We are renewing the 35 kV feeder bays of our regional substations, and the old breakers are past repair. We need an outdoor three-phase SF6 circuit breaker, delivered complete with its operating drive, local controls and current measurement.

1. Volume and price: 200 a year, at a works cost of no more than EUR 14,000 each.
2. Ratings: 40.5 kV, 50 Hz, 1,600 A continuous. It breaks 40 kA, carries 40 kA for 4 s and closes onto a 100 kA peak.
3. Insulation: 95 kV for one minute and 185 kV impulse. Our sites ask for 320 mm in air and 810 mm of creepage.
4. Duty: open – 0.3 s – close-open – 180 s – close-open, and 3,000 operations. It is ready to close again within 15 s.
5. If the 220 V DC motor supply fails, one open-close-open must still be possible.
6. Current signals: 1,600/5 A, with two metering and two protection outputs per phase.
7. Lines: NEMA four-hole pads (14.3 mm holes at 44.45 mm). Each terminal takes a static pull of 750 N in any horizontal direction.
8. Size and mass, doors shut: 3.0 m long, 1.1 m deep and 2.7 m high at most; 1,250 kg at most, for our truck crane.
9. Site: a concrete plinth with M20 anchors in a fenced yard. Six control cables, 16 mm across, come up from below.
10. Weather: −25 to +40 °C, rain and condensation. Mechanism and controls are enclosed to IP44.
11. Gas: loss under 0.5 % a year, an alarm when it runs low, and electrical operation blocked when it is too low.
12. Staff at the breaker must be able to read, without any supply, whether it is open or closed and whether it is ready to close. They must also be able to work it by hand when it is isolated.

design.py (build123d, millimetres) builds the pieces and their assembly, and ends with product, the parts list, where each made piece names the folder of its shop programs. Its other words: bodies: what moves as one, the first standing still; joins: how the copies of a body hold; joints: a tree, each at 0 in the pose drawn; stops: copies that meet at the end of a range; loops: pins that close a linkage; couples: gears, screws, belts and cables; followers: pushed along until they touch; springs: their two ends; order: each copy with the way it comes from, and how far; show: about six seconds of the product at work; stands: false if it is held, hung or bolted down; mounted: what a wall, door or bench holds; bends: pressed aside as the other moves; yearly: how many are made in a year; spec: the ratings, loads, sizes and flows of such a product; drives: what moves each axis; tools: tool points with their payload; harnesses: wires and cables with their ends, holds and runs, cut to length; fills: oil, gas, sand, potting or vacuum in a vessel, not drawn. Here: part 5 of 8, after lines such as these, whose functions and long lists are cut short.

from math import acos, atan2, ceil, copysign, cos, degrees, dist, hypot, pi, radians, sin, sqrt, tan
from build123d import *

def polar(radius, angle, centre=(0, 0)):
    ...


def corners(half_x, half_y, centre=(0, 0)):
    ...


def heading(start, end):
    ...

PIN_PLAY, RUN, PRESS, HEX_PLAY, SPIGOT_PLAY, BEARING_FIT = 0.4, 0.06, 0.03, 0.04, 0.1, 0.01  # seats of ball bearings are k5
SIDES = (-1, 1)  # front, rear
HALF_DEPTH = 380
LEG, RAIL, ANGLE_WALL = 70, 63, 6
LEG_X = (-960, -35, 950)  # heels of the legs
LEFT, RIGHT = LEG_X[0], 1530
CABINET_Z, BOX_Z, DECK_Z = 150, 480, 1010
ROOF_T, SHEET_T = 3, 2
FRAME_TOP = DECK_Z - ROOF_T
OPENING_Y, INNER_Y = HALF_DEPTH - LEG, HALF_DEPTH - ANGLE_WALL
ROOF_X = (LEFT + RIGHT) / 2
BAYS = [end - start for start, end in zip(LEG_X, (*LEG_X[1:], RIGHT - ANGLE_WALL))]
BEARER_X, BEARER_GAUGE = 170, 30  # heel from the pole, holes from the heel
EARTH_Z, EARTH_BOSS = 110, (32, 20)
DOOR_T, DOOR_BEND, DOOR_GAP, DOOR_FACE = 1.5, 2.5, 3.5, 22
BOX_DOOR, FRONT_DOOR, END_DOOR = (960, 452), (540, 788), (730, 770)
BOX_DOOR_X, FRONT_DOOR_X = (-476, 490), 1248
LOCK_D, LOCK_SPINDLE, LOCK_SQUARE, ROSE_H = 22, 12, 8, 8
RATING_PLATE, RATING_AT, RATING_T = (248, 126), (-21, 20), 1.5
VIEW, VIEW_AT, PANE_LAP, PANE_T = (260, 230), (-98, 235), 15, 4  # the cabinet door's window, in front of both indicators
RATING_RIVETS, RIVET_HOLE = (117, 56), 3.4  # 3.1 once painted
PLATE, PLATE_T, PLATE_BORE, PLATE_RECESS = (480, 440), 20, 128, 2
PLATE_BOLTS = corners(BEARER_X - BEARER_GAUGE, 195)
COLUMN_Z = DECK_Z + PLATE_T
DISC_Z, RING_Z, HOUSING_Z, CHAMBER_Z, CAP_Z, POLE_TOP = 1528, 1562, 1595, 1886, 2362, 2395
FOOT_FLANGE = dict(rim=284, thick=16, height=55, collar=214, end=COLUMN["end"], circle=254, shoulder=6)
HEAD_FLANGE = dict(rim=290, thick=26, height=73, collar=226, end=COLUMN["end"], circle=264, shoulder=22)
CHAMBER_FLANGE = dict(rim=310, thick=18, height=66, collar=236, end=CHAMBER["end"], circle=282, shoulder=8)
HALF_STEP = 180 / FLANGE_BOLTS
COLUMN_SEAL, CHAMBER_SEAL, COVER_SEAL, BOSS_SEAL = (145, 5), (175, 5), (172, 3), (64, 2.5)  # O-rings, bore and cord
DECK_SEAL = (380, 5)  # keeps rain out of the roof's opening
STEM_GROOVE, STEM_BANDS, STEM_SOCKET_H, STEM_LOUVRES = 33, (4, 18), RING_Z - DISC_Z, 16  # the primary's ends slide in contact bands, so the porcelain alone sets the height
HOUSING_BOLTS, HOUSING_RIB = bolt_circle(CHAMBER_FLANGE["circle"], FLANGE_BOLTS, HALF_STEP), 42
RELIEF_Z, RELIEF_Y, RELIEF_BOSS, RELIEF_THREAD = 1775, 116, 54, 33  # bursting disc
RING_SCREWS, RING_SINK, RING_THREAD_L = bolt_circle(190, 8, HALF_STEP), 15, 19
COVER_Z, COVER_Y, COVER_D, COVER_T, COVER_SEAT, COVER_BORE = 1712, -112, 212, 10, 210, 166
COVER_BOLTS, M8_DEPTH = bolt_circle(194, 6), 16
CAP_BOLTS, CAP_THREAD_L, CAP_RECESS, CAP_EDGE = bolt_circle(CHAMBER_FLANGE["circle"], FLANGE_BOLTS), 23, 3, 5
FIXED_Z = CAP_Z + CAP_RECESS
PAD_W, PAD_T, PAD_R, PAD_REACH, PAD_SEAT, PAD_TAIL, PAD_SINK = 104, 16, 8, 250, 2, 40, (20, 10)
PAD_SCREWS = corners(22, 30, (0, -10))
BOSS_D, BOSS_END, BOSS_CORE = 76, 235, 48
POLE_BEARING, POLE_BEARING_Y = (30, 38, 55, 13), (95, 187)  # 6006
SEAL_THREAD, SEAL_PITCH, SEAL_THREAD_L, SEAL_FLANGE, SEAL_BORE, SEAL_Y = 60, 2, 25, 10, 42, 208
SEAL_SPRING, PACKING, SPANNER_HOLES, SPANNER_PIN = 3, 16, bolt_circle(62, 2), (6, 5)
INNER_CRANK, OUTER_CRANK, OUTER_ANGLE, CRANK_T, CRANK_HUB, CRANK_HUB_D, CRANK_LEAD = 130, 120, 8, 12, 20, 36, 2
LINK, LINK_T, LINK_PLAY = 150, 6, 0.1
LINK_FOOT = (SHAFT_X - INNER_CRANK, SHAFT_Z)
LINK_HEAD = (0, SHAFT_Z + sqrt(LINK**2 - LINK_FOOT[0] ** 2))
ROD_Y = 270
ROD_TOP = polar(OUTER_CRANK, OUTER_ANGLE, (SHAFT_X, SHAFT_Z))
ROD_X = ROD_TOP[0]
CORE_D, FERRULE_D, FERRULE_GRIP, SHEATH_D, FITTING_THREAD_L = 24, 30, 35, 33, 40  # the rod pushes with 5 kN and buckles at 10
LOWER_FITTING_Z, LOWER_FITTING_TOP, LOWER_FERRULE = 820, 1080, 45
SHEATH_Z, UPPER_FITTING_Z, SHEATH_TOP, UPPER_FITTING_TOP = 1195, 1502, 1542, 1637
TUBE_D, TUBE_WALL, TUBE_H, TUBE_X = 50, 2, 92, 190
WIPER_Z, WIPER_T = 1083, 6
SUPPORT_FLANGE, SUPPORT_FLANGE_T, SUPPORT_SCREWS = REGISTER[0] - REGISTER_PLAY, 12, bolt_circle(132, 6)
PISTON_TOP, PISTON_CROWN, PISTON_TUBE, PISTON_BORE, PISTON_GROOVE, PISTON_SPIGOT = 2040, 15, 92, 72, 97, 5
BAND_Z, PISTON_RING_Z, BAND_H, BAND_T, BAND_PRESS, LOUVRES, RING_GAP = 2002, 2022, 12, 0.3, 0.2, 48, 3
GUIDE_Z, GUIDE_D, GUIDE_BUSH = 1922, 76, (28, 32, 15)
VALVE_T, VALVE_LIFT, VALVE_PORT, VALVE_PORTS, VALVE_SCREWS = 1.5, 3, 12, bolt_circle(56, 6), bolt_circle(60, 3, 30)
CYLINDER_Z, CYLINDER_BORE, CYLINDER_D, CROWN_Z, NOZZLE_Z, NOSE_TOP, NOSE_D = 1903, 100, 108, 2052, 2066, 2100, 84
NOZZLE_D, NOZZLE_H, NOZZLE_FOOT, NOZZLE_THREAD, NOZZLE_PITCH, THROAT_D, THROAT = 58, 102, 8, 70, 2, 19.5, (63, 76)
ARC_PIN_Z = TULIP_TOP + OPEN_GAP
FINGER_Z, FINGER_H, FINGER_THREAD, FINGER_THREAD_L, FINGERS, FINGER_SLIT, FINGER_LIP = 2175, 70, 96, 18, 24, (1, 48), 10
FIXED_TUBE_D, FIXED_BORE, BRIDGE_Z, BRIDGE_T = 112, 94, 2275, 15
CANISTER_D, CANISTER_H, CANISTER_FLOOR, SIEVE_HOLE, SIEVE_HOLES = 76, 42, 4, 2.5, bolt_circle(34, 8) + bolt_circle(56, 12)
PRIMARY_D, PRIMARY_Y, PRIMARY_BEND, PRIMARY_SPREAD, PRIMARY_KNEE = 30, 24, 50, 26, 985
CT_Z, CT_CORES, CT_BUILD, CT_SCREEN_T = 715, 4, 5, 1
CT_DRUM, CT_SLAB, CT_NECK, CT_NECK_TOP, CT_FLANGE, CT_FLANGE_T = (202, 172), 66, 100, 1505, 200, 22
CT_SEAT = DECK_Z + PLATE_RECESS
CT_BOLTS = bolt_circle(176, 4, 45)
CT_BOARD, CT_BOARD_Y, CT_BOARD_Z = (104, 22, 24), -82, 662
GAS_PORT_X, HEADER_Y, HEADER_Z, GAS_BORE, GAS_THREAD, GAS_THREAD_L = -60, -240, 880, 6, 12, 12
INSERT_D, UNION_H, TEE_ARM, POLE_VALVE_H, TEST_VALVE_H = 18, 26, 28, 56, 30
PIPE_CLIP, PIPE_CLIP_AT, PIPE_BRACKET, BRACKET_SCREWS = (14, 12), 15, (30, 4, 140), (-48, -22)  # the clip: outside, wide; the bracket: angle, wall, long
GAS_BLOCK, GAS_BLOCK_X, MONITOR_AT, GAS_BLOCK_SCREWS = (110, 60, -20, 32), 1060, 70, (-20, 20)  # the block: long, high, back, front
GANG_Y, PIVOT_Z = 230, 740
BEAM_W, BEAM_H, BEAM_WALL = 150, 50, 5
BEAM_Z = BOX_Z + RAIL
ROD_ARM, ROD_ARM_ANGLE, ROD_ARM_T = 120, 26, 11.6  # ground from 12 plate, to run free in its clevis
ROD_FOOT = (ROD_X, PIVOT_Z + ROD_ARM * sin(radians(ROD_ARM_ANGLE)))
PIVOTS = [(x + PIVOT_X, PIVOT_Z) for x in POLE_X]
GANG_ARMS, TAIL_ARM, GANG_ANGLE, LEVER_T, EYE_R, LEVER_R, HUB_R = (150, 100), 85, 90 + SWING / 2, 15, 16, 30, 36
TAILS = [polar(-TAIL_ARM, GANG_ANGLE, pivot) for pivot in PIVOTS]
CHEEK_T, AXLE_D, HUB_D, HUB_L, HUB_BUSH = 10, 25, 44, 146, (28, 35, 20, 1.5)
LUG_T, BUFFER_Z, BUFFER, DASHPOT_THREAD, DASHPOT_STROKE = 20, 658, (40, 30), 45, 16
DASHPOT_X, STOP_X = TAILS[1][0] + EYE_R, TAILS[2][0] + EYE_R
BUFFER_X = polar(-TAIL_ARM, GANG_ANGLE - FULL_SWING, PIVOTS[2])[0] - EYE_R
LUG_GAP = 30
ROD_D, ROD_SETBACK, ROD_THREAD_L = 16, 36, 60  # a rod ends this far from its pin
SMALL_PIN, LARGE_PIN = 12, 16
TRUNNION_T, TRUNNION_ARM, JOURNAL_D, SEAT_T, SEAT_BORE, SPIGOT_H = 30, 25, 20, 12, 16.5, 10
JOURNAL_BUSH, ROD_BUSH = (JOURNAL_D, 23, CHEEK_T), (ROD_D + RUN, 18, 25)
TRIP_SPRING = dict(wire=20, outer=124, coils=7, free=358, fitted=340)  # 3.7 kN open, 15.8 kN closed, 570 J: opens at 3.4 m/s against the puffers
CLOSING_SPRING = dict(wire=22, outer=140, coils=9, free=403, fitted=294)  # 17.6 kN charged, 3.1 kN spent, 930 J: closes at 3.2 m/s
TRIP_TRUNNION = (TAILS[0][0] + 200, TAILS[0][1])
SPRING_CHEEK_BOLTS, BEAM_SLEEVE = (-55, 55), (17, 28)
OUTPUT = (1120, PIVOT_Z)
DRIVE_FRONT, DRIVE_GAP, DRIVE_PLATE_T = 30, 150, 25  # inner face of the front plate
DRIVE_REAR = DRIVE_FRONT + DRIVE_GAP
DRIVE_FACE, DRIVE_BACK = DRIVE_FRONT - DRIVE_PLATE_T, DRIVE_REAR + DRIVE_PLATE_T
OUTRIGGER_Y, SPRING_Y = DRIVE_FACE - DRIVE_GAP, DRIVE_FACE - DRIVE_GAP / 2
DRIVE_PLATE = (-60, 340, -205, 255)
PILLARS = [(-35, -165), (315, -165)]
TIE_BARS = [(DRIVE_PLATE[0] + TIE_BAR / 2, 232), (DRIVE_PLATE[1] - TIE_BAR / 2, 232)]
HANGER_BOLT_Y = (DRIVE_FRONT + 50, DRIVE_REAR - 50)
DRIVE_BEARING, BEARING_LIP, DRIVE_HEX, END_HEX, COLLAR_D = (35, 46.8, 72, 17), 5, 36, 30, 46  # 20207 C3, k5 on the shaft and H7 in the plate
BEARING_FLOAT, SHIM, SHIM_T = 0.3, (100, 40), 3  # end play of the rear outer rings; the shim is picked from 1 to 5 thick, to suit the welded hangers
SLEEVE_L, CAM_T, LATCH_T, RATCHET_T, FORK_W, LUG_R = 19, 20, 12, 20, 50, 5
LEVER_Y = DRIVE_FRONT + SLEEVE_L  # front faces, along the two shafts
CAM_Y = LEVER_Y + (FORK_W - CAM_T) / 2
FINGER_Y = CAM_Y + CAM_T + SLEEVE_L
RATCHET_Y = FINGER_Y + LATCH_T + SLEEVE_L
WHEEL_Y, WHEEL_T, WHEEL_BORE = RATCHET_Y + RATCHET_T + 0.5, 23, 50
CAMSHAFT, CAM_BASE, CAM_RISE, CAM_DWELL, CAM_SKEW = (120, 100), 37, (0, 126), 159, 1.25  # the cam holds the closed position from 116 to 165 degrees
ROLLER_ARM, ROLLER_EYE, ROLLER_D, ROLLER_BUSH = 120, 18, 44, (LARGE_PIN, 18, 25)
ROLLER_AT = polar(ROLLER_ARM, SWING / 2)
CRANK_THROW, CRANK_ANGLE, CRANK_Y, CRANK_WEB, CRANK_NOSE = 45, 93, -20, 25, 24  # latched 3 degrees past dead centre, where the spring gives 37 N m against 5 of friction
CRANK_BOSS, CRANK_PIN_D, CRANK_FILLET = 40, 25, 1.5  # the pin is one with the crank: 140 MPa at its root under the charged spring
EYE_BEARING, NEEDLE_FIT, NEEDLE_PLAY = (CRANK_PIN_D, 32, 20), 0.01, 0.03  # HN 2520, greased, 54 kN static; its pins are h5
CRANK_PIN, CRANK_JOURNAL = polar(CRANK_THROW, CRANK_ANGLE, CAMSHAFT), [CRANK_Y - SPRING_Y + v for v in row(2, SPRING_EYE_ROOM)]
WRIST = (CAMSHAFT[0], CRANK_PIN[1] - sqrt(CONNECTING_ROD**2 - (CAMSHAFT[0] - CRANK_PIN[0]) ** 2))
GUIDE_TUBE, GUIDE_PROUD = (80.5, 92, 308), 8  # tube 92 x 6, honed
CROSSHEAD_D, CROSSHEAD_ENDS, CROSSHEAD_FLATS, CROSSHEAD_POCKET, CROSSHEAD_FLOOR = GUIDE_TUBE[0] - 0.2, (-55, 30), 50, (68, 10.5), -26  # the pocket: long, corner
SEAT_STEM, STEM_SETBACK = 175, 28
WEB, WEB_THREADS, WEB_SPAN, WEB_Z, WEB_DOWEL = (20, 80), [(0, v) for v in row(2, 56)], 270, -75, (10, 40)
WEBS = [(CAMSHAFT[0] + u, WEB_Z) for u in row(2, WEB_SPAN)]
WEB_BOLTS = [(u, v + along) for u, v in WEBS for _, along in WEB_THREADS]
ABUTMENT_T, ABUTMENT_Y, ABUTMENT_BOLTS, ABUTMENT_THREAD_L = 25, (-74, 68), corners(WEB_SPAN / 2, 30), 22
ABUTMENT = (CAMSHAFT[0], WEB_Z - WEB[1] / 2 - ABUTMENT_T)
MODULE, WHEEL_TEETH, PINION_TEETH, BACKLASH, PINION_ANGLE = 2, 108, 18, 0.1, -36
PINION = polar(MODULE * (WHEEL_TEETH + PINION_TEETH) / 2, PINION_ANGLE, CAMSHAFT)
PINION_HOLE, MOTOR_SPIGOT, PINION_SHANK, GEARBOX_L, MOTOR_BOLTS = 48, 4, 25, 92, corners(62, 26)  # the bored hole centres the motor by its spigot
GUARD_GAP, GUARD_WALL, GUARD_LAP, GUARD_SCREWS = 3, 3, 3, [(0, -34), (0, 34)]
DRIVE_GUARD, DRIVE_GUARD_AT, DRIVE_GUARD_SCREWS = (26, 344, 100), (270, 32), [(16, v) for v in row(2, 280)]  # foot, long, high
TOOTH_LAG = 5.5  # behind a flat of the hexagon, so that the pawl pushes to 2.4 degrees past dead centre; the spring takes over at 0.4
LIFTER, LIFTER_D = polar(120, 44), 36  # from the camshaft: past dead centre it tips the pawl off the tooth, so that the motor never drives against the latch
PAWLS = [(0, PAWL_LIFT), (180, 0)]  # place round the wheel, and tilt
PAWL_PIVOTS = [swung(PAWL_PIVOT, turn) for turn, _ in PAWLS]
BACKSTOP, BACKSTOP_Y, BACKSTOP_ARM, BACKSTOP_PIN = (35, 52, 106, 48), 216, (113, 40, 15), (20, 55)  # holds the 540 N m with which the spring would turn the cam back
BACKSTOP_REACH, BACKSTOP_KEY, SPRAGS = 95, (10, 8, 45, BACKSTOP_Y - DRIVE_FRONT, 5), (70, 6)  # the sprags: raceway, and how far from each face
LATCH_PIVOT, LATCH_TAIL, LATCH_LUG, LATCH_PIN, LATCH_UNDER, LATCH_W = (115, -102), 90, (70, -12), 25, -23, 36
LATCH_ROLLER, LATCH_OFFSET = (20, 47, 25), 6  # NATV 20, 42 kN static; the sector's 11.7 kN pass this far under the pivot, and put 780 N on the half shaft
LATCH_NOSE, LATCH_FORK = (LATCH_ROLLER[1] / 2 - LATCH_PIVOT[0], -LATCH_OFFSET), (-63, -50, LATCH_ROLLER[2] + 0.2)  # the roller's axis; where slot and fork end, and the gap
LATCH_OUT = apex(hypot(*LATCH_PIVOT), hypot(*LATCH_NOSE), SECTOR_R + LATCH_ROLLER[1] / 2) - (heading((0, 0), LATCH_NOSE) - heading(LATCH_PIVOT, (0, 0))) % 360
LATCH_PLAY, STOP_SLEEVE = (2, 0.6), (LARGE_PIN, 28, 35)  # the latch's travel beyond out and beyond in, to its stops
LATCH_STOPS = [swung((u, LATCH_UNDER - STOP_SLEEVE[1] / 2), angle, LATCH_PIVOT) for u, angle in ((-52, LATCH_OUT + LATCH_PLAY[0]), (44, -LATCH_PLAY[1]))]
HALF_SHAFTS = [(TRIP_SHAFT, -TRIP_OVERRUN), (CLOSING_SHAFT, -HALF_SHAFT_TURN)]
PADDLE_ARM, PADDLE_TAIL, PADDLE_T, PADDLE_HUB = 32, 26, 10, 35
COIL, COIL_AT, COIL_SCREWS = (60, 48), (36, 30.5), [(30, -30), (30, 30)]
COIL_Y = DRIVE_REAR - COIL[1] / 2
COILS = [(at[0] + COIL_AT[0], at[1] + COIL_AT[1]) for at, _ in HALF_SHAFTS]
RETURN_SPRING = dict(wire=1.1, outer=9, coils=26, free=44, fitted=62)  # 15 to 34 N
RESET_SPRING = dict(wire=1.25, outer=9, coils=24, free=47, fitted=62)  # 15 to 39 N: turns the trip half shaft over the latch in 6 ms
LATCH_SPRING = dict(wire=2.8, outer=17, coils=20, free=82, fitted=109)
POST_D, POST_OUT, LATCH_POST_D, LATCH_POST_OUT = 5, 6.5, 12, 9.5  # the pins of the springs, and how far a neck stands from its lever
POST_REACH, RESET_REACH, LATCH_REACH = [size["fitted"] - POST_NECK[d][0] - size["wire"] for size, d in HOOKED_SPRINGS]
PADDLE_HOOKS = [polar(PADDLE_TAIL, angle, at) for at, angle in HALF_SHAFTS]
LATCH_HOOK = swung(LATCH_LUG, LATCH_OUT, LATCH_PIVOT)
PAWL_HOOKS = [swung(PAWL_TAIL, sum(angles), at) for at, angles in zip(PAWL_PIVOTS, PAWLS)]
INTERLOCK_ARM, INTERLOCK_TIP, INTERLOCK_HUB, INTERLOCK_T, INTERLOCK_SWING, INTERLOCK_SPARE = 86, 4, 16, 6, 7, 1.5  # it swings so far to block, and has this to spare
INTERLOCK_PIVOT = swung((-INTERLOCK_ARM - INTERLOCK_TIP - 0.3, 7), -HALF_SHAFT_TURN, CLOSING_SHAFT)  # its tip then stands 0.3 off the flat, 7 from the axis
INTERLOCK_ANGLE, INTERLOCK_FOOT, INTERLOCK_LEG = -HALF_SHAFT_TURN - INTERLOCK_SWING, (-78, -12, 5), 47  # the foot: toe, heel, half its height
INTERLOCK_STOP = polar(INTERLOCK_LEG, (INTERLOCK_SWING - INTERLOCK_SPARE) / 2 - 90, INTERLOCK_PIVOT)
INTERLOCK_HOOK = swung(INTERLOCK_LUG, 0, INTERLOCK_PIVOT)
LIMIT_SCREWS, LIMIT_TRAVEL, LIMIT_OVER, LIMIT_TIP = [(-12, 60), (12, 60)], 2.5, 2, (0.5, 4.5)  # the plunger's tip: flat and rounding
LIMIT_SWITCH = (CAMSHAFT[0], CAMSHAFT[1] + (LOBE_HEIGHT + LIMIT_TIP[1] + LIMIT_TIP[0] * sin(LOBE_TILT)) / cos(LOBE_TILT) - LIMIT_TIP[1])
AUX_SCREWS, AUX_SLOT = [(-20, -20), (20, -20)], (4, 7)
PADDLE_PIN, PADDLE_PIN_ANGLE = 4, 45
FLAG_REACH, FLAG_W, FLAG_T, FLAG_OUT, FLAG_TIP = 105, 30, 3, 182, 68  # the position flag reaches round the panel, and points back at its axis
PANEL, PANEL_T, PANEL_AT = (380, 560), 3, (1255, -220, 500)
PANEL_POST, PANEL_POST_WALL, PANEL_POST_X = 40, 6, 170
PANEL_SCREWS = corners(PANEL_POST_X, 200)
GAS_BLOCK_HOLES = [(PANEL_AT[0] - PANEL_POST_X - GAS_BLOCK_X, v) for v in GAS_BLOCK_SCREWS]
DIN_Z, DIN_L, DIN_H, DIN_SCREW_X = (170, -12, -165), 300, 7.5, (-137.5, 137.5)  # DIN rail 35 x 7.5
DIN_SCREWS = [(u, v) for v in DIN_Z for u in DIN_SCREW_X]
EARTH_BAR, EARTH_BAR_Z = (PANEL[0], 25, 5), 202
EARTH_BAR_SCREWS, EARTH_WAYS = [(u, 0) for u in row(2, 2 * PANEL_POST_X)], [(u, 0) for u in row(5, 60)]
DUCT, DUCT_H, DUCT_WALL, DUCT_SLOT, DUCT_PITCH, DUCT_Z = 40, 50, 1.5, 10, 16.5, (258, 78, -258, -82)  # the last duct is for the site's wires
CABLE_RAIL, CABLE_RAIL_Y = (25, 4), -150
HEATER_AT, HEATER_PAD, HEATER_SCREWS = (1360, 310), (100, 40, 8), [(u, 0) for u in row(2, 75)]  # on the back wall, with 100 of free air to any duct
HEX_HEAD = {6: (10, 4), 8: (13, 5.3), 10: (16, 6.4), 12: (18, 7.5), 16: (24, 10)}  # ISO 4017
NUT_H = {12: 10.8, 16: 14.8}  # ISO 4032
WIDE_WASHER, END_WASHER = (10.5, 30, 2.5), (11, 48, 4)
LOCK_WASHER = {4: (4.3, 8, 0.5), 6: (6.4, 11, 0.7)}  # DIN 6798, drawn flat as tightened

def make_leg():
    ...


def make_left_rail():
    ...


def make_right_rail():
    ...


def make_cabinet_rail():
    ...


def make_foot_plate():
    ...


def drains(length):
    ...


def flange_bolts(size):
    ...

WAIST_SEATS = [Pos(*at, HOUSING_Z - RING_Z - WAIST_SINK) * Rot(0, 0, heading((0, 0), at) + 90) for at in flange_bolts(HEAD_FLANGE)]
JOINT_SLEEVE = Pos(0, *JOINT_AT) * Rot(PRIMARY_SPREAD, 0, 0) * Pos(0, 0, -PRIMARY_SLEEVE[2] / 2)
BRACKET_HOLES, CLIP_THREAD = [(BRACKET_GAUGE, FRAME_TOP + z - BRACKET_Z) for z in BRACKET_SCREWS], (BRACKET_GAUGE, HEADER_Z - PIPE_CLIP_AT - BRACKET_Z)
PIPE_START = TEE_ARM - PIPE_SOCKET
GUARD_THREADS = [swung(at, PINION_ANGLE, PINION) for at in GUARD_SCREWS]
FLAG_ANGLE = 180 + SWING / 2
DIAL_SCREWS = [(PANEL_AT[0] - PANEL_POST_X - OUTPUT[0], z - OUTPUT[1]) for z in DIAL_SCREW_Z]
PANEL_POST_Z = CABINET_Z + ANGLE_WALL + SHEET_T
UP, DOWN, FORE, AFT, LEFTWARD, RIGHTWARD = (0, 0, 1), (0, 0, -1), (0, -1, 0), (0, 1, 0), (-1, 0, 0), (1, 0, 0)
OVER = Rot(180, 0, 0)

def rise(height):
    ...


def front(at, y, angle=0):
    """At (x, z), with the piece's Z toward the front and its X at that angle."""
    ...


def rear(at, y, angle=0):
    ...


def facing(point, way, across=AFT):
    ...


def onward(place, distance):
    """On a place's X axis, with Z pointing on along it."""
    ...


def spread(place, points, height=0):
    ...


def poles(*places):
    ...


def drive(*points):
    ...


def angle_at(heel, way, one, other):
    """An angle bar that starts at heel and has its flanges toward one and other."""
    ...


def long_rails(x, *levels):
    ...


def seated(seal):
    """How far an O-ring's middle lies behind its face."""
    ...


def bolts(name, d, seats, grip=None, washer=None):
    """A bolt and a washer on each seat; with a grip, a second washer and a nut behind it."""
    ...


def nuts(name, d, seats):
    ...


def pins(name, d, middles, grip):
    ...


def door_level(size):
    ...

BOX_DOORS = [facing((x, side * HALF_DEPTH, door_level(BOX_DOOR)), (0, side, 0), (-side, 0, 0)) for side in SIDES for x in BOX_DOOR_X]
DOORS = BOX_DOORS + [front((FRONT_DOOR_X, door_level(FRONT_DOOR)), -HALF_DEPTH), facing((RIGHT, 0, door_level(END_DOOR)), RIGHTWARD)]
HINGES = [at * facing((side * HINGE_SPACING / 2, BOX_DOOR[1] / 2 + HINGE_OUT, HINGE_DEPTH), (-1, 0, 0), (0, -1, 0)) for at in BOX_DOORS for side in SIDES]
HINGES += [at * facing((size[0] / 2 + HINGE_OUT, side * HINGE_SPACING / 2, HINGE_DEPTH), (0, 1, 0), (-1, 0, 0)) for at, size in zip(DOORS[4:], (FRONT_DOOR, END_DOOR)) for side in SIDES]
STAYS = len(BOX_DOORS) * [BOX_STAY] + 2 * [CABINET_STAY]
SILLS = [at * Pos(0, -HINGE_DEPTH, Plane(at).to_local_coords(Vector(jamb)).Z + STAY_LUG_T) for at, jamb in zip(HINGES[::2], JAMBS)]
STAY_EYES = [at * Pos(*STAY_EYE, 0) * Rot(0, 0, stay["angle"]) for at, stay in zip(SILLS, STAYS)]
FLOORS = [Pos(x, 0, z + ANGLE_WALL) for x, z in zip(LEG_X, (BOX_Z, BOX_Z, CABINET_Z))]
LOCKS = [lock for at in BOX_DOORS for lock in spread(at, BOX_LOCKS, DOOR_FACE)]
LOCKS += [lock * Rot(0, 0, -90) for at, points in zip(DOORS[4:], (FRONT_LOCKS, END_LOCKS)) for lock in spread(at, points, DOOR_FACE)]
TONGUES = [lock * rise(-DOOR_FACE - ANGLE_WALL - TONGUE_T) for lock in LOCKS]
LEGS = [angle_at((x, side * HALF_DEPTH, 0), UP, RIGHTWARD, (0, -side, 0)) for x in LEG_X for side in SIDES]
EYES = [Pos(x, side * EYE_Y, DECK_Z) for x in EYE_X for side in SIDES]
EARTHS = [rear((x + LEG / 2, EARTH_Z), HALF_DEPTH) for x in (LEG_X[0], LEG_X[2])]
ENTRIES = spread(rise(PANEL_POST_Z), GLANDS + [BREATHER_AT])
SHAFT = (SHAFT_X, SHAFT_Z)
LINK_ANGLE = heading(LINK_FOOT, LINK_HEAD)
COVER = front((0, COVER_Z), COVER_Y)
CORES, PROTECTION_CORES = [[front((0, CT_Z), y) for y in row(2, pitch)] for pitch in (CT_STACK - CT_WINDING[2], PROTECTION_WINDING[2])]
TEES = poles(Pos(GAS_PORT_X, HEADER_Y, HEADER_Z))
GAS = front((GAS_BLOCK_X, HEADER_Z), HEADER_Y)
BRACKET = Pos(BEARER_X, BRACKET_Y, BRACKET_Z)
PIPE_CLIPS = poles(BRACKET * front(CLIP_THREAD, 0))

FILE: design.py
MONITOR_PARTS = ("Density monitor", "Monitor dial", "Monitor needle", "Monitor glass", "Monitor socket")

GANG_PINS = [polar(GANG_ARMS[k], GANG_ANGLE, pivot) for k, pair in zip((0, 1, 0), zip(PIVOTS, PIVOTS[1:] + [OUTPUT])) for pivot in pair]
GANG_ENDS = [front(at, GANG_Y, 180 * (k % 2)) for k, at in enumerate(GANG_PINS)] + [front(TAILS[0], GANG_Y)]
ROD_ENDS = [front(ROD_FOOT, ROD_Y, 90), front(ROD_TOP, ROD_Y, -90)]
CHEEK_Y = (GANG_Y - BEAM_W / 2, GANG_Y + BEAM_W / 2 + CHEEK_T)
SPRING_EYES = [front(drive(one), SPRING_Y, heading(one, other)) for one, other in ((CRANK_PIN, WRIST), (WRIST, CRANK_PIN))]
TRUNNION = onward(GANG_ENDS[6], dist(TAILS[0], TRIP_TRUNNION)) * Rot(0, 0, 90)
CROSSHEAD, ABUTMENT_FACE = [Pos(drive(at)[0], SPRING_Y, drive(at)[1]) for at in (WRIST, ABUTMENT)]
SPRINGS = [TRUNNION * rise(TRUNNION_T / 2), ABUTMENT_FACE * OVER]
SEATS = [at * rise(spring["fitted"]) for at, spring in zip(SPRINGS, (TRIP_SPRING, CLOSING_SPRING))]
DRIVE_BEARINGS = [front(OUTPUT, DRIVE_FRONT), rear(OUTPUT, DRIVE_REAR), rear(drive(CAMSHAFT), DRIVE_REAR)]
PADDLES = [front(drive(at), COIL_Y, angle) for at, angle in HALF_SHAFTS]
PAWL_Y = WHEEL_Y - 0.1 - LATCH_T / 2
LATCH = front(drive(LATCH_PIVOT), LEVER_Y + LATCH_T / 2, LATCH_OUT)
LATCH_EYE = LATCH * Pos(*LATCH_NOSE, 0)
CHEEK_BOLTS = [rear((TRIP_TRUNNION[0] + u, BEAM_Z + BEAM_H / 2), CHEEK_Y[1]) for u in SPRING_CHEEK_BOLTS]
HOOKS = [rear(drive(hook), COIL_Y + PADDLE_T / 2 + POST_OUT, -90) for hook in PADDLE_HOOKS]  # X points along the spring
HOOKS += [front(drive(CAMSHAFT, hook), PAWL_Y - LATCH_T / 2 - POST_OUT, 180 + turn) for hook, (turn, _) in zip(PAWL_HOOKS, PAWLS)]
HOOKS += [front(drive(INTERLOCK_HOOK), LEVER_Y - POST_OUT, INTERLOCK_ANGLE + 90)]
LATCH_NECK = front(drive(LATCH_HOOK), LEVER_Y - LATCH_POST_OUT, -90)
MOTOR = rear(drive(PINION), DRIVE_BACK)
KEEPERS = [front(drive(CRANK_PIN), CRANK_Y - CRANK_JOURNAL[1]), MOTOR * rise(GEARBOX_L)]
FLAG, DIAL = front(OUTPUT, OUTRIGGER_Y - CHEEK_T - 8, FLAG_ANGLE), front(OUTPUT, PANEL_AT[1])
PANEL_BACK, EARTH_BACK = [front((PANEL_AT[0], z), PANEL_AT[1]) for z in (PANEL_AT[2], EARTH_BAR_Z)]
HEATER_RAIL = front(HEATER_AT, HALF_DEPTH - HEATER_PAD[2])
PANEL_FACE, DRIVE_LEFT, DRIVE_RIGHT = PANEL_AT[1] - PANEL_T, OUTPUT[0] + DRIVE_PLATE[0], OUTPUT[0] + DRIVE_PLATE[1]
FRONT_EDGE, REAR_EDGE = DRIVE_FACE + DRIVE_PLATE_T / 2, DRIVE_BACK - DRIVE_PLATE_T / 2
DUCT_LEVELS = [PANEL_AT[2] + v for v in DUCT_Z]
LOOP_Z = (DUCT_LEVELS[0] + DUCT_LEVELS[1]) / 2
MOUNTS = {  # what each sticks on, and its place, with X along the wires
    "post": ("Panel post-1", facing((PANEL_AT[0] - PANEL_POST_X - PANEL_POST / 2, PANEL_AT[1] + 20, LOOP_Z), LEFTWARD, AFT)),
    "left low": ("Front plate-1", facing((DRIVE_LEFT, FRONT_EDGE, 740), LEFTWARD, UP)),
    "left high": ("Front plate-1", facing((DRIVE_LEFT, FRONT_EDGE, 880), LEFTWARD, UP)),
    "face": ("Front plate-1", facing((1140, DRIVE_FACE, 935), FORE, RIGHTWARD)),
    "right front": ("Front plate-1", facing((DRIVE_RIGHT, FRONT_EDGE, DUCT_LEVELS[1]), RIGHTWARD, AFT)),
    "right rear": ("Rear plate-1", facing((DRIVE_RIGHT, REAR_EDGE, DUCT_LEVELS[1]), RIGHTWARD, AFT)),
    "right low": ("Front plate-1", facing((DRIVE_RIGHT, FRONT_EDGE, 650), RIGHTWARD, UP)),
    "right high": ("Front plate-1", facing((DRIVE_RIGHT, FRONT_EDGE, 830), RIGHTWARD, UP)),
    "panel": ("Panel-1", facing((1415, PANEL_FACE, 500), FORE, UP)),
    "earth wire": ("Panel-1", facing((1415, PANEL_FACE, 280), FORE, UP)),
    "back high": ("Cabinet back-1", facing((1440, HALF_DEPTH, 500), FORE, UP)),
    "back low": ("Cabinet back-1", facing((1440, HALF_DEPTH, 270), FORE, UP)),
}


def on_rail(rail, *across):
    return spread(PANEL_BACK, [(u, DIN_Z[rail]) for u in across], PANEL_T + DIN_H)


def hooked(neck, reach, size):
    return onward(neck, (reach - size["fitted"]) / 2) * Rot(0, 0, 90)


def on_beam(x, way=RIGHTWARD):
    return facing((x, GANG_Y, BUFFER_Z), way)


AT = {
    # Stand, box and cabinet
    "Leg": LEGS,
    "Foot plate": [leg * Pos(ANGLE_WALL, ANGLE_WALL, 0) for leg in LEGS],
    "Left rail": long_rails(LEG_X[0], 0, BOX_Z),
    "Right rail": long_rails(LEG_X[1], 0, BOX_Z),
    "Cabinet rail": long_rails(LEG_X[2], CABINET_Z),
    "Cross rail": [angle_at((x, -OPENING_Y, z), AFT, LEFTWARD if x == RIGHT else RIGHTWARD, UP)
                   for z, heels in ((0, LEG_X), (BOX_Z, LEG_X), (CABINET_Z, (LEG_X[2], RIGHT))) for x in heels],
    "Cabinet post": [angle_at((RIGHT, side * HALF_DEPTH, CABINET_Z), UP, LEFTWARD, (0, -side, 0)) for side in SIDES],
    "Front top rail": [Pos(LEFT, -HALF_DEPTH, FRAME_TOP)],
    "Rear top rail": [Pos(LEFT, HALF_DEPTH, FRAME_TOP)],
    "End rail": [Pos(LEFT, 0, FRAME_TOP) * Rot(0, 0, 180), Pos(RIGHT, 0, FRAME_TOP)],
    "Bearer": poles(*[Rot(0, 0, angle) * Pos(BEARER_X, 0, FRAME_TOP) for angle in (180, 0)]),
    "Drive hanger": [Pos(DRIVE_LEFT - SHIM_T - ANGLE_WALL, 0, FRAME_TOP) * Rot(0, 0, 180), Pos(DRIVE_RIGHT + ANGLE_WALL, 0, FRAME_TOP)],
    "Left floor": FLOORS[:1], "Right floor": FLOORS[1:2], "Cabinet floor": FLOORS[2:],
    "Drain plug": [plug for at, length in zip(FLOORS, BAYS) for plug in spread(at, drains(length))],
    "Cabinet wall": [facing((LEG_X[2], 0, CABINET_Z + RAIL), RIGHTWARD)],
    "Cabinet back": [rear((FRONT_DOOR_X, door_level(FRONT_DOOR)), HALF_DEPTH)],
    "End cover": [facing((LEFT, 0, door_level(BOX_DOOR)), LEFTWARD)],
    "Roof": [Pos(ROOF_X, 0, FRAME_TOP)],

    "Rod tube": poles(Pos(TUBE_X, ROD_Y, DECK_Z)),
    "Eye bolt": EYES,
    **nuts("Eye", 16, [eye * rise(-ROOF_T - ANGLE_WALL) * OVER for eye in EYES]),
    "Earth boss": EARTHS,
    **bolts("Earth", 12, [at * rise(EARTH_BOSS[1]) for at in EARTHS]),
    # Doors
    "Box door": BOX_DOORS, "Box gasket": BOX_DOORS,
    "Front door": DOORS[4:5], "Front gasket": DOORS[4:5],
    "End door": DOORS[5:], "End gasket": DOORS[5:],
    "Hinge pin": HINGES, "Hinge barrel": HINGES, "Hinge lug": HINGES,
    "Box door rib": SILLS[:4], "Door rib": SILLS[4:],
    "Box door stay": STAY_EYES[:4], "Door stay": STAY_EYES[4:],
    "Stay lug": [at * Pos(stay["pin"][0], 0, 0) for at, stay in zip(SILLS, STAYS)],
    "Stay screw": STAY_EYES + [at * Pos(*stay["pin"], 0) for at, stay in zip(SILLS, STAYS)],
    "Lock body": LOCKS,
    "Handle": [lock * rise(ROSE_H) for lock in LOCKS],
    "Lock nut": [lock * rise(-DOOR_T) * OVER for lock in LOCKS],
    "Tongue": TONGUES,
    "Tongue screw": [at * OVER for at in TONGUES],
    "Rating plate": spread(DOORS[4], [RATING_AT], DOOR_FACE),
    "Window pane": spread(DOORS[4], [VIEW_AT], DOOR_FACE),
    "Rivet": spread(DOORS[4], corners(*RATING_RIVETS, RATING_AT), DOOR_FACE + RATING_T),
    # Poles
    "Pole plate": poles(rise(DECK_Z)),
    "Deck O-ring": poles(rise(DECK_Z + seated(DECK_SEAL))),
    **bolts("Deck", 16, poles(*spread(rise(COLUMN_Z), PLATE_BOLTS)), PLATE_T + ROOF_T + ANGLE_WALL),
    "Column porcelain": poles(rise(COLUMN_Z)),
    "Foot flange": poles(rise(COLUMN_Z)), "Foot cement": poles(rise(COLUMN_Z)),
    "Foot bolt": poles(*spread(rise(COLUMN_Z), flange_bolts(FOOT_FLANGE), FOOT_FLANGE["thick"])),
    "Head flange": poles(rise(DISC_Z) * OVER), "Head cement": poles(rise(DISC_Z) * OVER),
    "Terminal disc": poles(rise(DISC_Z)),
    **{f"Insulating flange {phase}": [at] for phase, at in zip("ABC", poles(rise(RING_Z)))},
    **dict.fromkeys(("Waist bolt", "Waist cap"), poles(*[rise(RING_Z) * seat for seat in WAIST_SEATS])),
    "Waist nut": poles(*spread(rise(DISC_Z) * OVER, flange_bolts(HEAD_FLANGE), HEAD_FLANGE["thick"])),
    "Column O-ring": poles(*[rise(z + way * seated(COLUMN_SEAL)) for z, way in ((CT_SEAT, -1), (COLUMN_Z, -1), (DISC_Z, 1), (RING_Z, -1), (HOUSING_Z, -1))]),
    "Housing": poles(rise(HOUSING_Z)),
    "Bursting disc": poles(rear((0, RELIEF_Z), RELIEF_Y)),
    "Housing screw": poles(*spread(rise(RING_Z + RING_SINK) * OVER, RING_SCREWS)),
    **{f"Round cover {phase}": [at] for phase, at in zip("ABC", poles(COVER))},
    "Cover O-ring": poles(COVER * rise(seated(COVER_SEAL))),
    "Cover bolt": poles(*spread(COVER, COVER_BOLTS, COVER_T)),
    "Chamber porcelain": poles(rise(CHAMBER_Z)),
    "Chamber flange": poles(rise(CHAMBER_Z) * Rot(0, 0, HALF_STEP), rise(CAP_Z) * OVER),
    "Chamber cement": poles(rise(CHAMBER_Z), rise(CAP_Z) * OVER),
    "Chamber O-ring": poles(rise(CHAMBER_Z - seated(CHAMBER_SEAL)), rise(CAP_Z + seated(CHAMBER_SEAL))),
    "Chamber bolt": poles(*spread(rise(CHAMBER_Z) * OVER, HOUSING_BOLTS, CHAMBER_FLANGE["thick"])),
    "Chamber nut": poles(*spread(rise(CHAMBER_Z), HOUSING_BOLTS, CHAMBER_FLANGE["thick"])),
    "Cap": poles(rise(CAP_Z)),
    "Cap bolt": poles(*spread(rise(CAP_Z) * OVER, CAP_BOLTS, CHAMBER_FLANGE["thick"])),
    "Top terminal": poles(rise(POLE_TOP - PAD_SEAT)),
    "Terminal screw": poles(*spread(rise(POLE_TOP - PAD_SEAT), PAD_SCREWS, PAD_T - PAD_SINK[1])),
    # Crank shafts and insulating rods
    "Pole shaft": poles(rear(SHAFT, 0)),
    "Pole bearing inner": poles(*[rear(SHAFT, y) for y in POLE_BEARING_Y]),
    "Pole bearing outer": poles(*[rear(SHAFT, y) for y in POLE_BEARING_Y]),
    "Seal housing": poles(rear(SHAFT, BOSS_END)),
    "Seal O-ring": poles(rear(SHAFT, BOSS_END - seated(BOSS_SEAL))),
    "Seal spring": poles(rear(SHAFT, SEAL_Y)),
    "Shaft packing": poles(rear(SHAFT, SEAL_Y + SEAL_SPRING)),
    "Seal gland": poles(rear(SHAFT, SEAL_Y + SEAL_SPRING + PACKING)),
    "Inner crank": poles(front(SHAFT, 0, 180)),
    "Outer crank": poles(front(SHAFT, ROD_Y, OUTER_ANGLE)),
    **bolts("Crank", 10, poles(front(SHAFT, -CRANK_HUB / 2), rear(SHAFT, ROD_Y + CRANK_HUB / 2)), washer=WIDE_WASHER),
    "Link": poles(front(LINK_FOOT, -CRANK_T / 2 - LINK_PLAY, LINK_ANGLE), rear(LINK_FOOT, CRANK_T / 2 + LINK_PLAY, LINK_ANGLE)),
    **pins("Link", SMALL_PIN, poles(front(LINK_FOOT, -LINK_PLAY, 180), front(LINK_HEAD, -LINK_PLAY)), 2 * SMALL_PIN),
    "Rod core": poles(Pos(ROD_X, ROD_Y, LOWER_FITTING_TOP - FERRULE_GRIP)),
    "Rod sheath": poles(Pos(ROD_X, ROD_Y, SHEATH_Z)),
    "Upper fitting": poles(Pos(ROD_X, ROD_Y, UPPER_FITTING_Z)),
    "Lower fitting": poles(Pos(ROD_X, ROD_Y, LOWER_FITTING_TOP) * OVER),
    "Rain cap": poles(Pos(ROD_X, ROD_Y, SHEATH_Z)),
    "Rod wiper": poles(Pos(TUBE_X, ROD_Y, WIPER_Z)),
    "Rod clevis": poles(*ROD_ENDS),
    "Rod locknut": poles(*[onward(at, 4 * SMALL_PIN) for at in ROD_ENDS]),
    **pins("Rod", SMALL_PIN, poles(rear(ROD_FOOT, ROD_Y, 180), rear(ROD_TOP, ROD_Y, 180)), 2 * SMALL_PIN),
    # Interrupters
    "Piston": poles(rise(CHAMBER_Z)),
    "Piston screw": poles(*spread(rise(CHAMBER_Z), SUPPORT_SCREWS, SUPPORT_FLANGE_T)),
    "Rod guide": poles(rise(GUIDE_Z)),
    "Guide bush": poles(rise(GUIDE_Z), rise(PISTON_TOP - PISTON_CROWN)),
    "Contact band": poles(rise(BAND_Z)),
    "Piston ring": poles(rise(PISTON_RING_Z)),
    "Valve plate": poles(rise(PISTON_TOP)),
    "Valve screw": poles(*spread(rise(PISTON_TOP), VALVE_SCREWS)),
    "Moving rod": poles(rise(LINK_HEAD[1])),
    "Puffer cylinder": poles(rise(CYLINDER_Z)),
    "Cylinder head": poles(rise(CROWN_Z)),
    "Tulip": poles(rise(NOZZLE_Z)),
    "Nozzle": poles(rise(NOZZLE_Z)),
    "Nozzle ring": poles(rise(NOZZLE_Z + NOZZLE_FOOT)),
    "Finger ring": poles(rise(FINGER_Z)),
    "Contact support": poles(rise(FINGER_Z)),
    "Support screw": poles(*spread(rise(FIXED_Z) * OVER, SUPPORT_SCREWS, SUPPORT_FLANGE_T)),
    "Arcing pin": poles(rise(BRIDGE_Z)),
    "Arcing tip": poles(rise(ARC_PIN_Z)),
    "Arcing pin nut": poles(rise(BRIDGE_Z + BRIDGE_T)),
    "Canister": poles(rise(FIXED_Z - CANISTER_H)),
    **dict.fromkeys(("Adsorbent", "Canister post"), poles(rise(FIXED_Z - CANISTER_H + CANISTER_FLOOR))),
    "Canister screw": poles(rise(FIXED_Z - CANISTER_H) * OVER),
    # Current transformers and gas
    "Primary": poles(rise(CT_Z)), "Return leg": poles(rise(CT_Z)),
    "Primary sleeve": poles(rise(CT_Z) * JOINT_SLEEVE),
    "CT core": poles(*CORES), "CT winding": poles(*CORES),
    "Protection core": poles(*PROTECTION_CORES), "Protection winding": poles(*PROTECTION_CORES),
    "CT screen": poles(front((0, CT_Z), 0)),
    "CT body": poles(rise(CT_Z)),
    "CT terminals": poles(front((0, CT_BOARD_Z), CT_BOARD_Y)),
    "CT bolt": poles(*spread(rise(CT_SEAT) * OVER, CT_BOLTS, CT_FLANGE_T)),
    "Stem band": poles(*[Pos(0, y, floor + z) for y, floor in ((PRIMARY_Y, DISC_Z), (-PRIMARY_Y, HOUSING_Z)) for z in STEM_BANDS]),
    "Gas insert": poles(Pos(GAS_PORT_X, 0, CT_SEAT - CT_FLANGE_T)),
    "Pole valve": poles(Pos(GAS_PORT_X, 0, CT_SEAT - CT_FLANGE_T) * Rot(0, 180, 0)),
    "Union": [onward(GAS, 0) * OVER],
    "Pipe bracket": poles(BRACKET),
    "Bracket screw": poles(*spread(BRACKET * Plane.YZ.location, BRACKET_HOLES, PIPE_BRACKET[1])),
    "Pipe clip": PIPE_CLIPS,
    "Clip screw": [at * rise(2) for at in PIPE_CLIPS],
    "Pole pipe": poles(Pos(GAS_PORT_X, 0, HEADER_Z)),
    "Pipe elbow": TEES[:1], "Pipe tee": TEES[1:],
    "Header pipe": [onward(at, PIPE_START) for at in TEES[:2]],
    "Monitor pipe": [onward(TEES[2], PIPE_START)],
    "Gas block": [GAS],
    "Gas block screw": spread(GAS, GAS_BLOCK_HOLES, GAS_BLOCK[3]),
    "Test valve": [GAS * Pos(MONITOR_AT, 0, GAS_BLOCK[3])],
    **dict.fromkeys(MONITOR_PARTS, [GAS * Pos(MONITOR_AT, 0, GAS_BLOCK[3] + TEST_VALVE_H)]),
    "Fill valve": [onward(GAS, GAS_BLOCK[0])],
    # Linkage
    "Beam": [Pos(LEFT, GANG_Y, BEAM_Z + BEAM_H / 2)],
    "Crank cheek": [front(at, y) for at in PIVOTS for y in CHEEK_Y],
    "Spring cheek": [front(TRIP_TRUNNION, y) for y in CHEEK_Y],
    "Beam sleeve": [at * rise(-CHEEK_T - BEAM_W) for at in CHEEK_BOLTS],
    **bolts("Cheek", 16, CHEEK_BOLTS, BEAM_W + 2 * CHEEK_T),
    "Dashpot lug": [on_beam(DASHPOT_X + LUG_GAP)],
    "Dashpot": [on_beam(DASHPOT_X)], "Dashpot plunger": [on_beam(DASHPOT_X)],
    "Dashpot nut": [on_beam(DASHPOT_X + LUG_GAP + LUG_T)],
    "Stop lug": [on_beam(STOP_X + LUG_GAP), on_beam(BUFFER_X - BUFFER[1] - LUG_T)],
    "Stop bolt": [on_beam(STOP_X + HEX_HEAD[12][1], LEFTWARD)],
    "Stop nut": [on_beam(STOP_X + LUG_GAP + LUG_T)],
    "Buffer": [on_beam(BUFFER_X - BUFFER[1])],
    "Lever hub": [front(at, GANG_Y + HUB_L / 2) for at in PIVOTS],
    "Hub bush": [place(at, GANG_Y + side * HUB_L / 2) for at in PIVOTS for place, side in zip((front, rear), SIDES)],
    "Gang lever": [front(at, GANG_Y, GANG_ANGLE) for at in PIVOTS],
    "Rod lever": [front(at, ROD_Y, ROD_ARM_ANGLE) for at in PIVOTS],
    "Axle": [rear(at, CHEEK_Y[1]) for at in PIVOTS],
    **nuts("Axle", 16, [front(at, CHEEK_Y[0] - CHEEK_T) for at in PIVOTS]),
    "Gang clevis": GANG_ENDS,
    "Gang locknut": [onward(at, 4 * LARGE_PIN) * Rot(0, 0, 90) for at in GANG_ENDS + SPRING_EYES] + [CROSSHEAD * rise(CROSSHEAD_ENDS[0]) * OVER],
    **pins("Gang", LARGE_PIN, [rear(at, GANG_Y, -90) for at in GANG_PINS] + [rear(TAILS[0], GANG_Y, 180)], 2 * LARGE_PIN),
    "Gang rod": [onward(at, ROD_SETBACK) for at in GANG_ENDS[0:4:2]],
    "Drive link": [onward(GANG_ENDS[4], ROD_SETBACK)],
    "Spring rod": [onward(GANG_ENDS[6], ROD_SETBACK)],
    "Trunnion": [TRUNNION],
    "Journal bush": [front(TRIP_TRUNNION, y) for y in CHEEK_Y],
    "Rod bush": [TRUNNION * rise(-ROD_BUSH[2] / 2)],
    "Trip spring": SPRINGS[:1], "Closing spring": SPRINGS[1:],
    "Spring seat": SEATS[:1],
    "Large spring seat": SEATS[1:],
    "Seat nut": [at * rise(height) for at in SEATS for height in (-SPIGOT_H - NUT_H[16], SEAT_T)],
    # Spring drive
    "Front plate": [front(OUTPUT, DRIVE_FRONT)],
    "Rear plate": [front(OUTPUT, DRIVE_REAR)],
    "Outrigger": [front(OUTPUT, OUTRIGGER_Y)],
    "Pillar": spread(front(OUTPUT, DRIVE_REAR), PILLARS),
    "Outrigger web": spread(front(OUTPUT, DRIVE_FACE), WEBS),
    "Web dowel": spread(front(OUTPUT, DRIVE_FACE), WEBS, -WEB_DOWEL[1] / 2),
    "Spring abutment": [ABUTMENT_FACE],
    "Guide tube": [ABUTMENT_FACE * rise(ABUTMENT_T + GUIDE_PROUD) * OVER],
    **bolts("Abutment", 10, spread(ABUTMENT_FACE * OVER, ABUTMENT_BOLTS)),
    "Crosshead": [CROSSHEAD],
    **pins("Wrist", CRANK_PIN_D, [front(drive(WRIST), SPRING_Y)], CROSSHEAD_FLATS),
    "Seat stem": [CROSSHEAD * OVER * rise(STEM_SETBACK)],
    "Connecting rod": [onward(SPRING_EYES[0], ROD_SETBACK)],
    "Tie bar": spread(front(OUTPUT, DRIVE_REAR), TIE_BARS),
    **bolts("Pillar", 12, [place(drive(at), y) for place, y, holes in ((rear, DRIVE_BACK, PILLARS + TIE_BARS), (front, DRIVE_FACE, PILLARS + TIE_BARS), (rear, DRIVE_FRONT, WEB_BOLTS)) for at in holes]),
    **bolts("Outrigger", 12, spread(front(OUTPUT, OUTRIGGER_Y), WEB_BOLTS, CHEEK_T)),
    "Hanger shim": [facing((DRIVE_LEFT, DRIVE_FRONT + DRIVE_GAP / 2, drive(TIE_BARS[0])[1]), LEFTWARD)],
    **bolts("Hanger", 12, [facing((x + side * ANGLE_WALL, y, drive(TIE_BARS[0])[1]), (side, 0, 0)) for x, side in zip((DRIVE_LEFT - SHIM_T, DRIVE_RIGHT), SIDES) for y in HANGER_BOLT_Y]),
    "Drive bearing inner": DRIVE_BEARINGS, "Drive bearing outer": DRIVE_BEARINGS,
    **dict.fromkeys(("Crank bearing inner", "Crank bearing outer"), [front(drive(CAMSHAFT), DRIVE_FRONT)]),
    "Output shaft": [rear(OUTPUT, DRIVE_FRONT)],
    "Sleeve": [rear(OUTPUT, DRIVE_FRONT)],
    "Roller lever": [front(OUTPUT, LEVER_Y + LATCH_T)],
    "Fork sleeve": [rear(OUTPUT, LEVER_Y + LATCH_T)],
    "Roller cheek": [front(OUTPUT, LEVER_Y + FORK_W)],
    "Roller": [rear(drive(ROLLER_AT), LEVER_Y + LATCH_T + 0.2)],
    "Roller bush": [rear(drive(ROLLER_AT), LEVER_Y + (FORK_W - ROLLER_BUSH[2]) / 2)],
    **pins("Roller", LARGE_PIN, [rear(drive(ROLLER_AT), LEVER_Y + FORK_W / 2, 180)], FORK_W),
    "Output lever": [front(OUTPUT, GANG_Y, GANG_ANGLE)],
    "Camshaft": [rear(drive(CAMSHAFT), DRIVE_FRONT)],
    "Cam": [front(drive(CAMSHAFT), CAM_Y + CAM_T)],
    "Cam sleeve": [rear(drive(CAMSHAFT), CAM_Y + CAM_T)],
    "Closing finger": [front(drive(CAMSHAFT), FINGER_Y + LATCH_T)],
    "Flywheel": [front(drive(CAMSHAFT), RATCHET_Y)],
    "Ratchet": [front(drive(CAMSHAFT), RATCHET_Y + RATCHET_T, -TOOTH_LAG)],
    "Wheel bush": [front(drive(CAMSHAFT), DRIVE_REAR)],
    "Charging wheel": [front(drive(CAMSHAFT), WHEEL_Y + WHEEL_T)],
    "Pawl": [front(drive(CAMSHAFT, at), PAWL_Y + LATCH_T / 2, sum(angles)) for at, angles in zip(PAWL_PIVOTS, PAWLS)],
    "Pawl pin": [front(drive(CAMSHAFT, at), WHEEL_Y) for at in PAWL_PIVOTS],
    "Spring crank": [front(drive(CAMSHAFT), CRANK_Y, CRANK_ANGLE)],
    "Spring eye": SPRING_EYES,
    "Eye bearing": [at * rise(-EYE_BEARING[2] / 2) for at in SPRING_EYES],
    "Pawl lifter": [front(drive(CAMSHAFT, LIFTER), DRIVE_REAR)],
    "Backstop": [rear(drive(CAMSHAFT), BACKSTOP_Y, 90)],
    "Backstop hub": [rear(drive(CAMSHAFT), BACKSTOP_Y)],
    "Backstop key": [rear(drive(CAMSHAFT), DRIVE_FRONT)],
    "Backstop spacer": [rear(drive(CAMSHAFT), DRIVE_REAR + DRIVE_BEARING[3])],
    "Backstop pin": [rear(drive(CAMSHAFT, (0, BACKSTOP_REACH)), DRIVE_REAR)],
    **bolts("End", 10, [rear(OUTPUT, GANG_Y + LEVER_T / 2), rear(drive(CAMSHAFT), BACKSTOP_Y + BACKSTOP[3]), front(drive(CAMSHAFT), CRANK_Y - CRANK_WEB)], washer=END_WASHER),
    "Keeper washer": KEEPERS,
    "Charge flag": [KEEPERS[0] * rise(END_WASHER[2])],
    "Keeper bolt": [at * rise(END_WASHER[2] + flag) for at, flag in zip(KEEPERS, (SHEET_T, 0))],
    "Motor": [MOTOR], "Motor shaft": [MOTOR], "Pinion": [MOTOR], "Key": [MOTOR],
    **bolts("Motor", 8, spread(MOTOR, MOTOR_BOLTS, 8)),
    "Gear guard": [front(drive(PINION), DRIVE_REAR, PINION_ANGLE)],
    "Guard screw": spread(front(OUTPUT, DRIVE_REAR), GUARD_THREADS, GUARD_WALL),
    "Drive guard": [rear(drive(DRIVE_GUARD_AT), DRIVE_FRONT)],
    "Drive guard screw": spread(rear(drive(DRIVE_GUARD_AT), DRIVE_FRONT), DRIVE_GUARD_SCREWS, SHEET_T),
    "Trip latch": [LATCH],
    "Latch roller": [LATCH_EYE * rise(-LATCH_ROLLER[2] / 2)],
    **pins("Latch", LATCH_ROLLER[0], [LATCH_EYE], LATCH_W),
    "Latch stop sleeve": [rear(drive(at), DRIVE_FRONT) for at in LATCH_STOPS],
    **pins("Latch stop", LARGE_PIN, [rear(drive(at), (DRIVE_FACE + DRIVE_FRONT + STOP_SLEEVE[2]) / 2, 90) for at in LATCH_STOPS], DRIVE_PLATE_T + STOP_SLEEVE[2]),
    "Latch axle": [rear(drive(LATCH_PIVOT), DRIVE_FRONT)],
    "Latch spacer": [rear(drive(LATCH_PIVOT), DRIVE_FRONT)],
    "Half shaft": [at * rise(COIL_Y - DRIVE_REAR) for at in PADDLES],
    "Half shaft bush": [place(drive(at), y) for place, y in ((front, DRIVE_FRONT), (rear, DRIVE_REAR)) for at, _ in HALF_SHAFTS],
    "Paddle": PADDLES,
    "Paddle pin": [onward(at * Rot(0, 0, PADDLE_PIN_ANGLE - 90), -PADDLE_HUB / 2) for at in PADDLES],
    "Interlock lever": [front(drive(INTERLOCK_PIVOT), LEVER_Y + INTERLOCK_T)],
    "Interlock spacer": [rear(drive(INTERLOCK_PIVOT), DRIVE_FRONT)],
    **pins("Interlock", LARGE_PIN, [rear(drive(INTERLOCK_PIVOT), DRIVE_FACE + (FORK_W + PIN_PLAY) / 2, 180)], FORK_W),
    "Interlock stop": [rear(drive(INTERLOCK_STOP), DRIVE_FACE + 2)],
    "Coil": [front(drive(at), COIL_Y) for at in COILS],
    "Trip plate": [facing((DRIVE_RIGHT, REAR_EDGE, drive(COILS[0])[1]), RIGHTWARD)],
    "Plunger": [front(drive(at), COIL_Y) for at in COILS],
    "Coil screw": [screw for at in COILS for screw in spread(front(drive(at), DRIVE_REAR), COIL_SCREWS, 3)],
    "Reset spring": [hooked(HOOKS[0], RESET_REACH, RESET_SPRING)],
    "Return spring": [hooked(at, POST_REACH, RETURN_SPRING) for at in HOOKS[1:]],
    "Latch spring": [hooked(LATCH_NECK, LATCH_REACH, LATCH_SPRING)],
    "Hook pin": HOOKS,
    "Spring post": [at * Pos(reach, 0, 0) * OVER for at, reach in zip(HOOKS, (RESET_REACH, POST_REACH))] + [at * Pos(POST_REACH, 0, 0) for at in HOOKS[2:4]]
    + [HOOKS[4] * Pos(POST_REACH, 0, 0) * OVER],
    "Latch hook pin": [LATCH_NECK],
    "Latch spring post": [LATCH_NECK * Pos(LATCH_REACH, 0, 0) * OVER],
    "Limit switch": [front(drive(LIMIT_SWITCH), DRIVE_FACE)],
    "Limit plunger": [onward(front(drive(LIMIT_SWITCH), CRANK_Y - 8, 90), 0)],
    "Limit screw": spread(front(drive(LIMIT_SWITCH), DRIVE_FACE), LIMIT_SCREWS, 44),
    "Auxiliary switch": [rear(OUTPUT, OUTRIGGER_Y)], "Auxiliary spindle": [rear(OUTPUT, OUTRIGGER_Y)],
    "Auxiliary screw": spread(front(OUTPUT, OUTRIGGER_Y), AUX_SCREWS, CHEEK_T),
    "Position flag": [FLAG],
    "Flag screw": [FLAG * rise(FLAG_T)],
    "Position dial": [DIAL],
    "Dial screw": spread(DIAL, DIAL_SCREWS, SHEET_T),
    # Controls
    "Panel post": [Pos(PANEL_AT[0] + side * PANEL_POST_X - PANEL_POST / 2, PANEL_AT[1], PANEL_POST_Z) for side in SIDES],
    "Panel": [PANEL_BACK],
    "Panel screw": spread(PANEL_BACK, PANEL_SCREWS, PANEL_T),
    "Earth bar": [EARTH_BACK],
    "Earth bar screw": spread(EARTH_BACK, EARTH_BAR_SCREWS, EARTH_BAR[2]),
    "Earth lock washer": spread(EARTH_BACK, EARTH_WAYS, EARTH_BAR[2]),

    "Earth screw": spread(EARTH_BACK, EARTH_WAYS, EARTH_BAR[2] + LOCK_WASHER[4][2]),
    "DIN rail": spread(PANEL_BACK, [(0, v) for v in DIN_Z], PANEL_T),
    "Rail screw": spread(PANEL_BACK, DIN_SCREWS, PANEL_T + 1) + spread(HEATER_RAIL, HEATER_SCREWS, 1),
    "Miniature breaker": on_rail(0, -130, -93.5, -57),
    "Selector": on_rail(0, -20),
    "Push button": on_rail(0, 8, 27),
    "Contactor": on_rail(0, 116),
    "Relay": on_rail(0, 51, 79),
    "Control terminals": on_rail(1, -25),
    "Counter": on_rail(1, 106),
    "CT test terminals": on_rail(2, -25), "Star bridge": on_rail(2, -25),
    "Heater pad": [front(HEATER_AT, HALF_DEPTH)],
    "Heater rail": [HEATER_RAIL],
    "Heater": [HEATER_RAIL * rise(DIN_H)],
    "Duct": spread(PANEL_BACK, [(0, v) for v in DUCT_Z[:1] + DUCT_Z[2:]], PANEL_T),
    "Deep duct": spread(PANEL_BACK, [(0, DUCT_Z[1])], PANEL_T),
    "Tie mount": [place for _, place in MOUNTS.values()],
    "Cable rail": [Pos(LEFT, CABLE_RAIL_Y, BEAM_Z + CABLE_RAIL[1] / 2)],
    "Cable gland": ENTRIES[:-1], "Gland plug": ENTRIES[:-1], "Breather": ENTRIES[-1:],
    "Gland nut": [at * rise(-SHEET_T) * OVER for at in ENTRIES],
}


def placed(name, piece):
    return [place * piece for place in AT[name]]


if __name__ == "__main__":
    assembly = Compound(children=[
        *placed("Leg", make_leg()),  # Leg
        *placed("Foot plate", make_foot_plate()),  # Foot plate
        *placed("Left rail", make_left_rail()),  # Left rail
        *placed("Right rail", make_right_rail()),  # Right rail
        *placed("Cabinet rail", make_cabinet_rail()),  # Cabinet rail
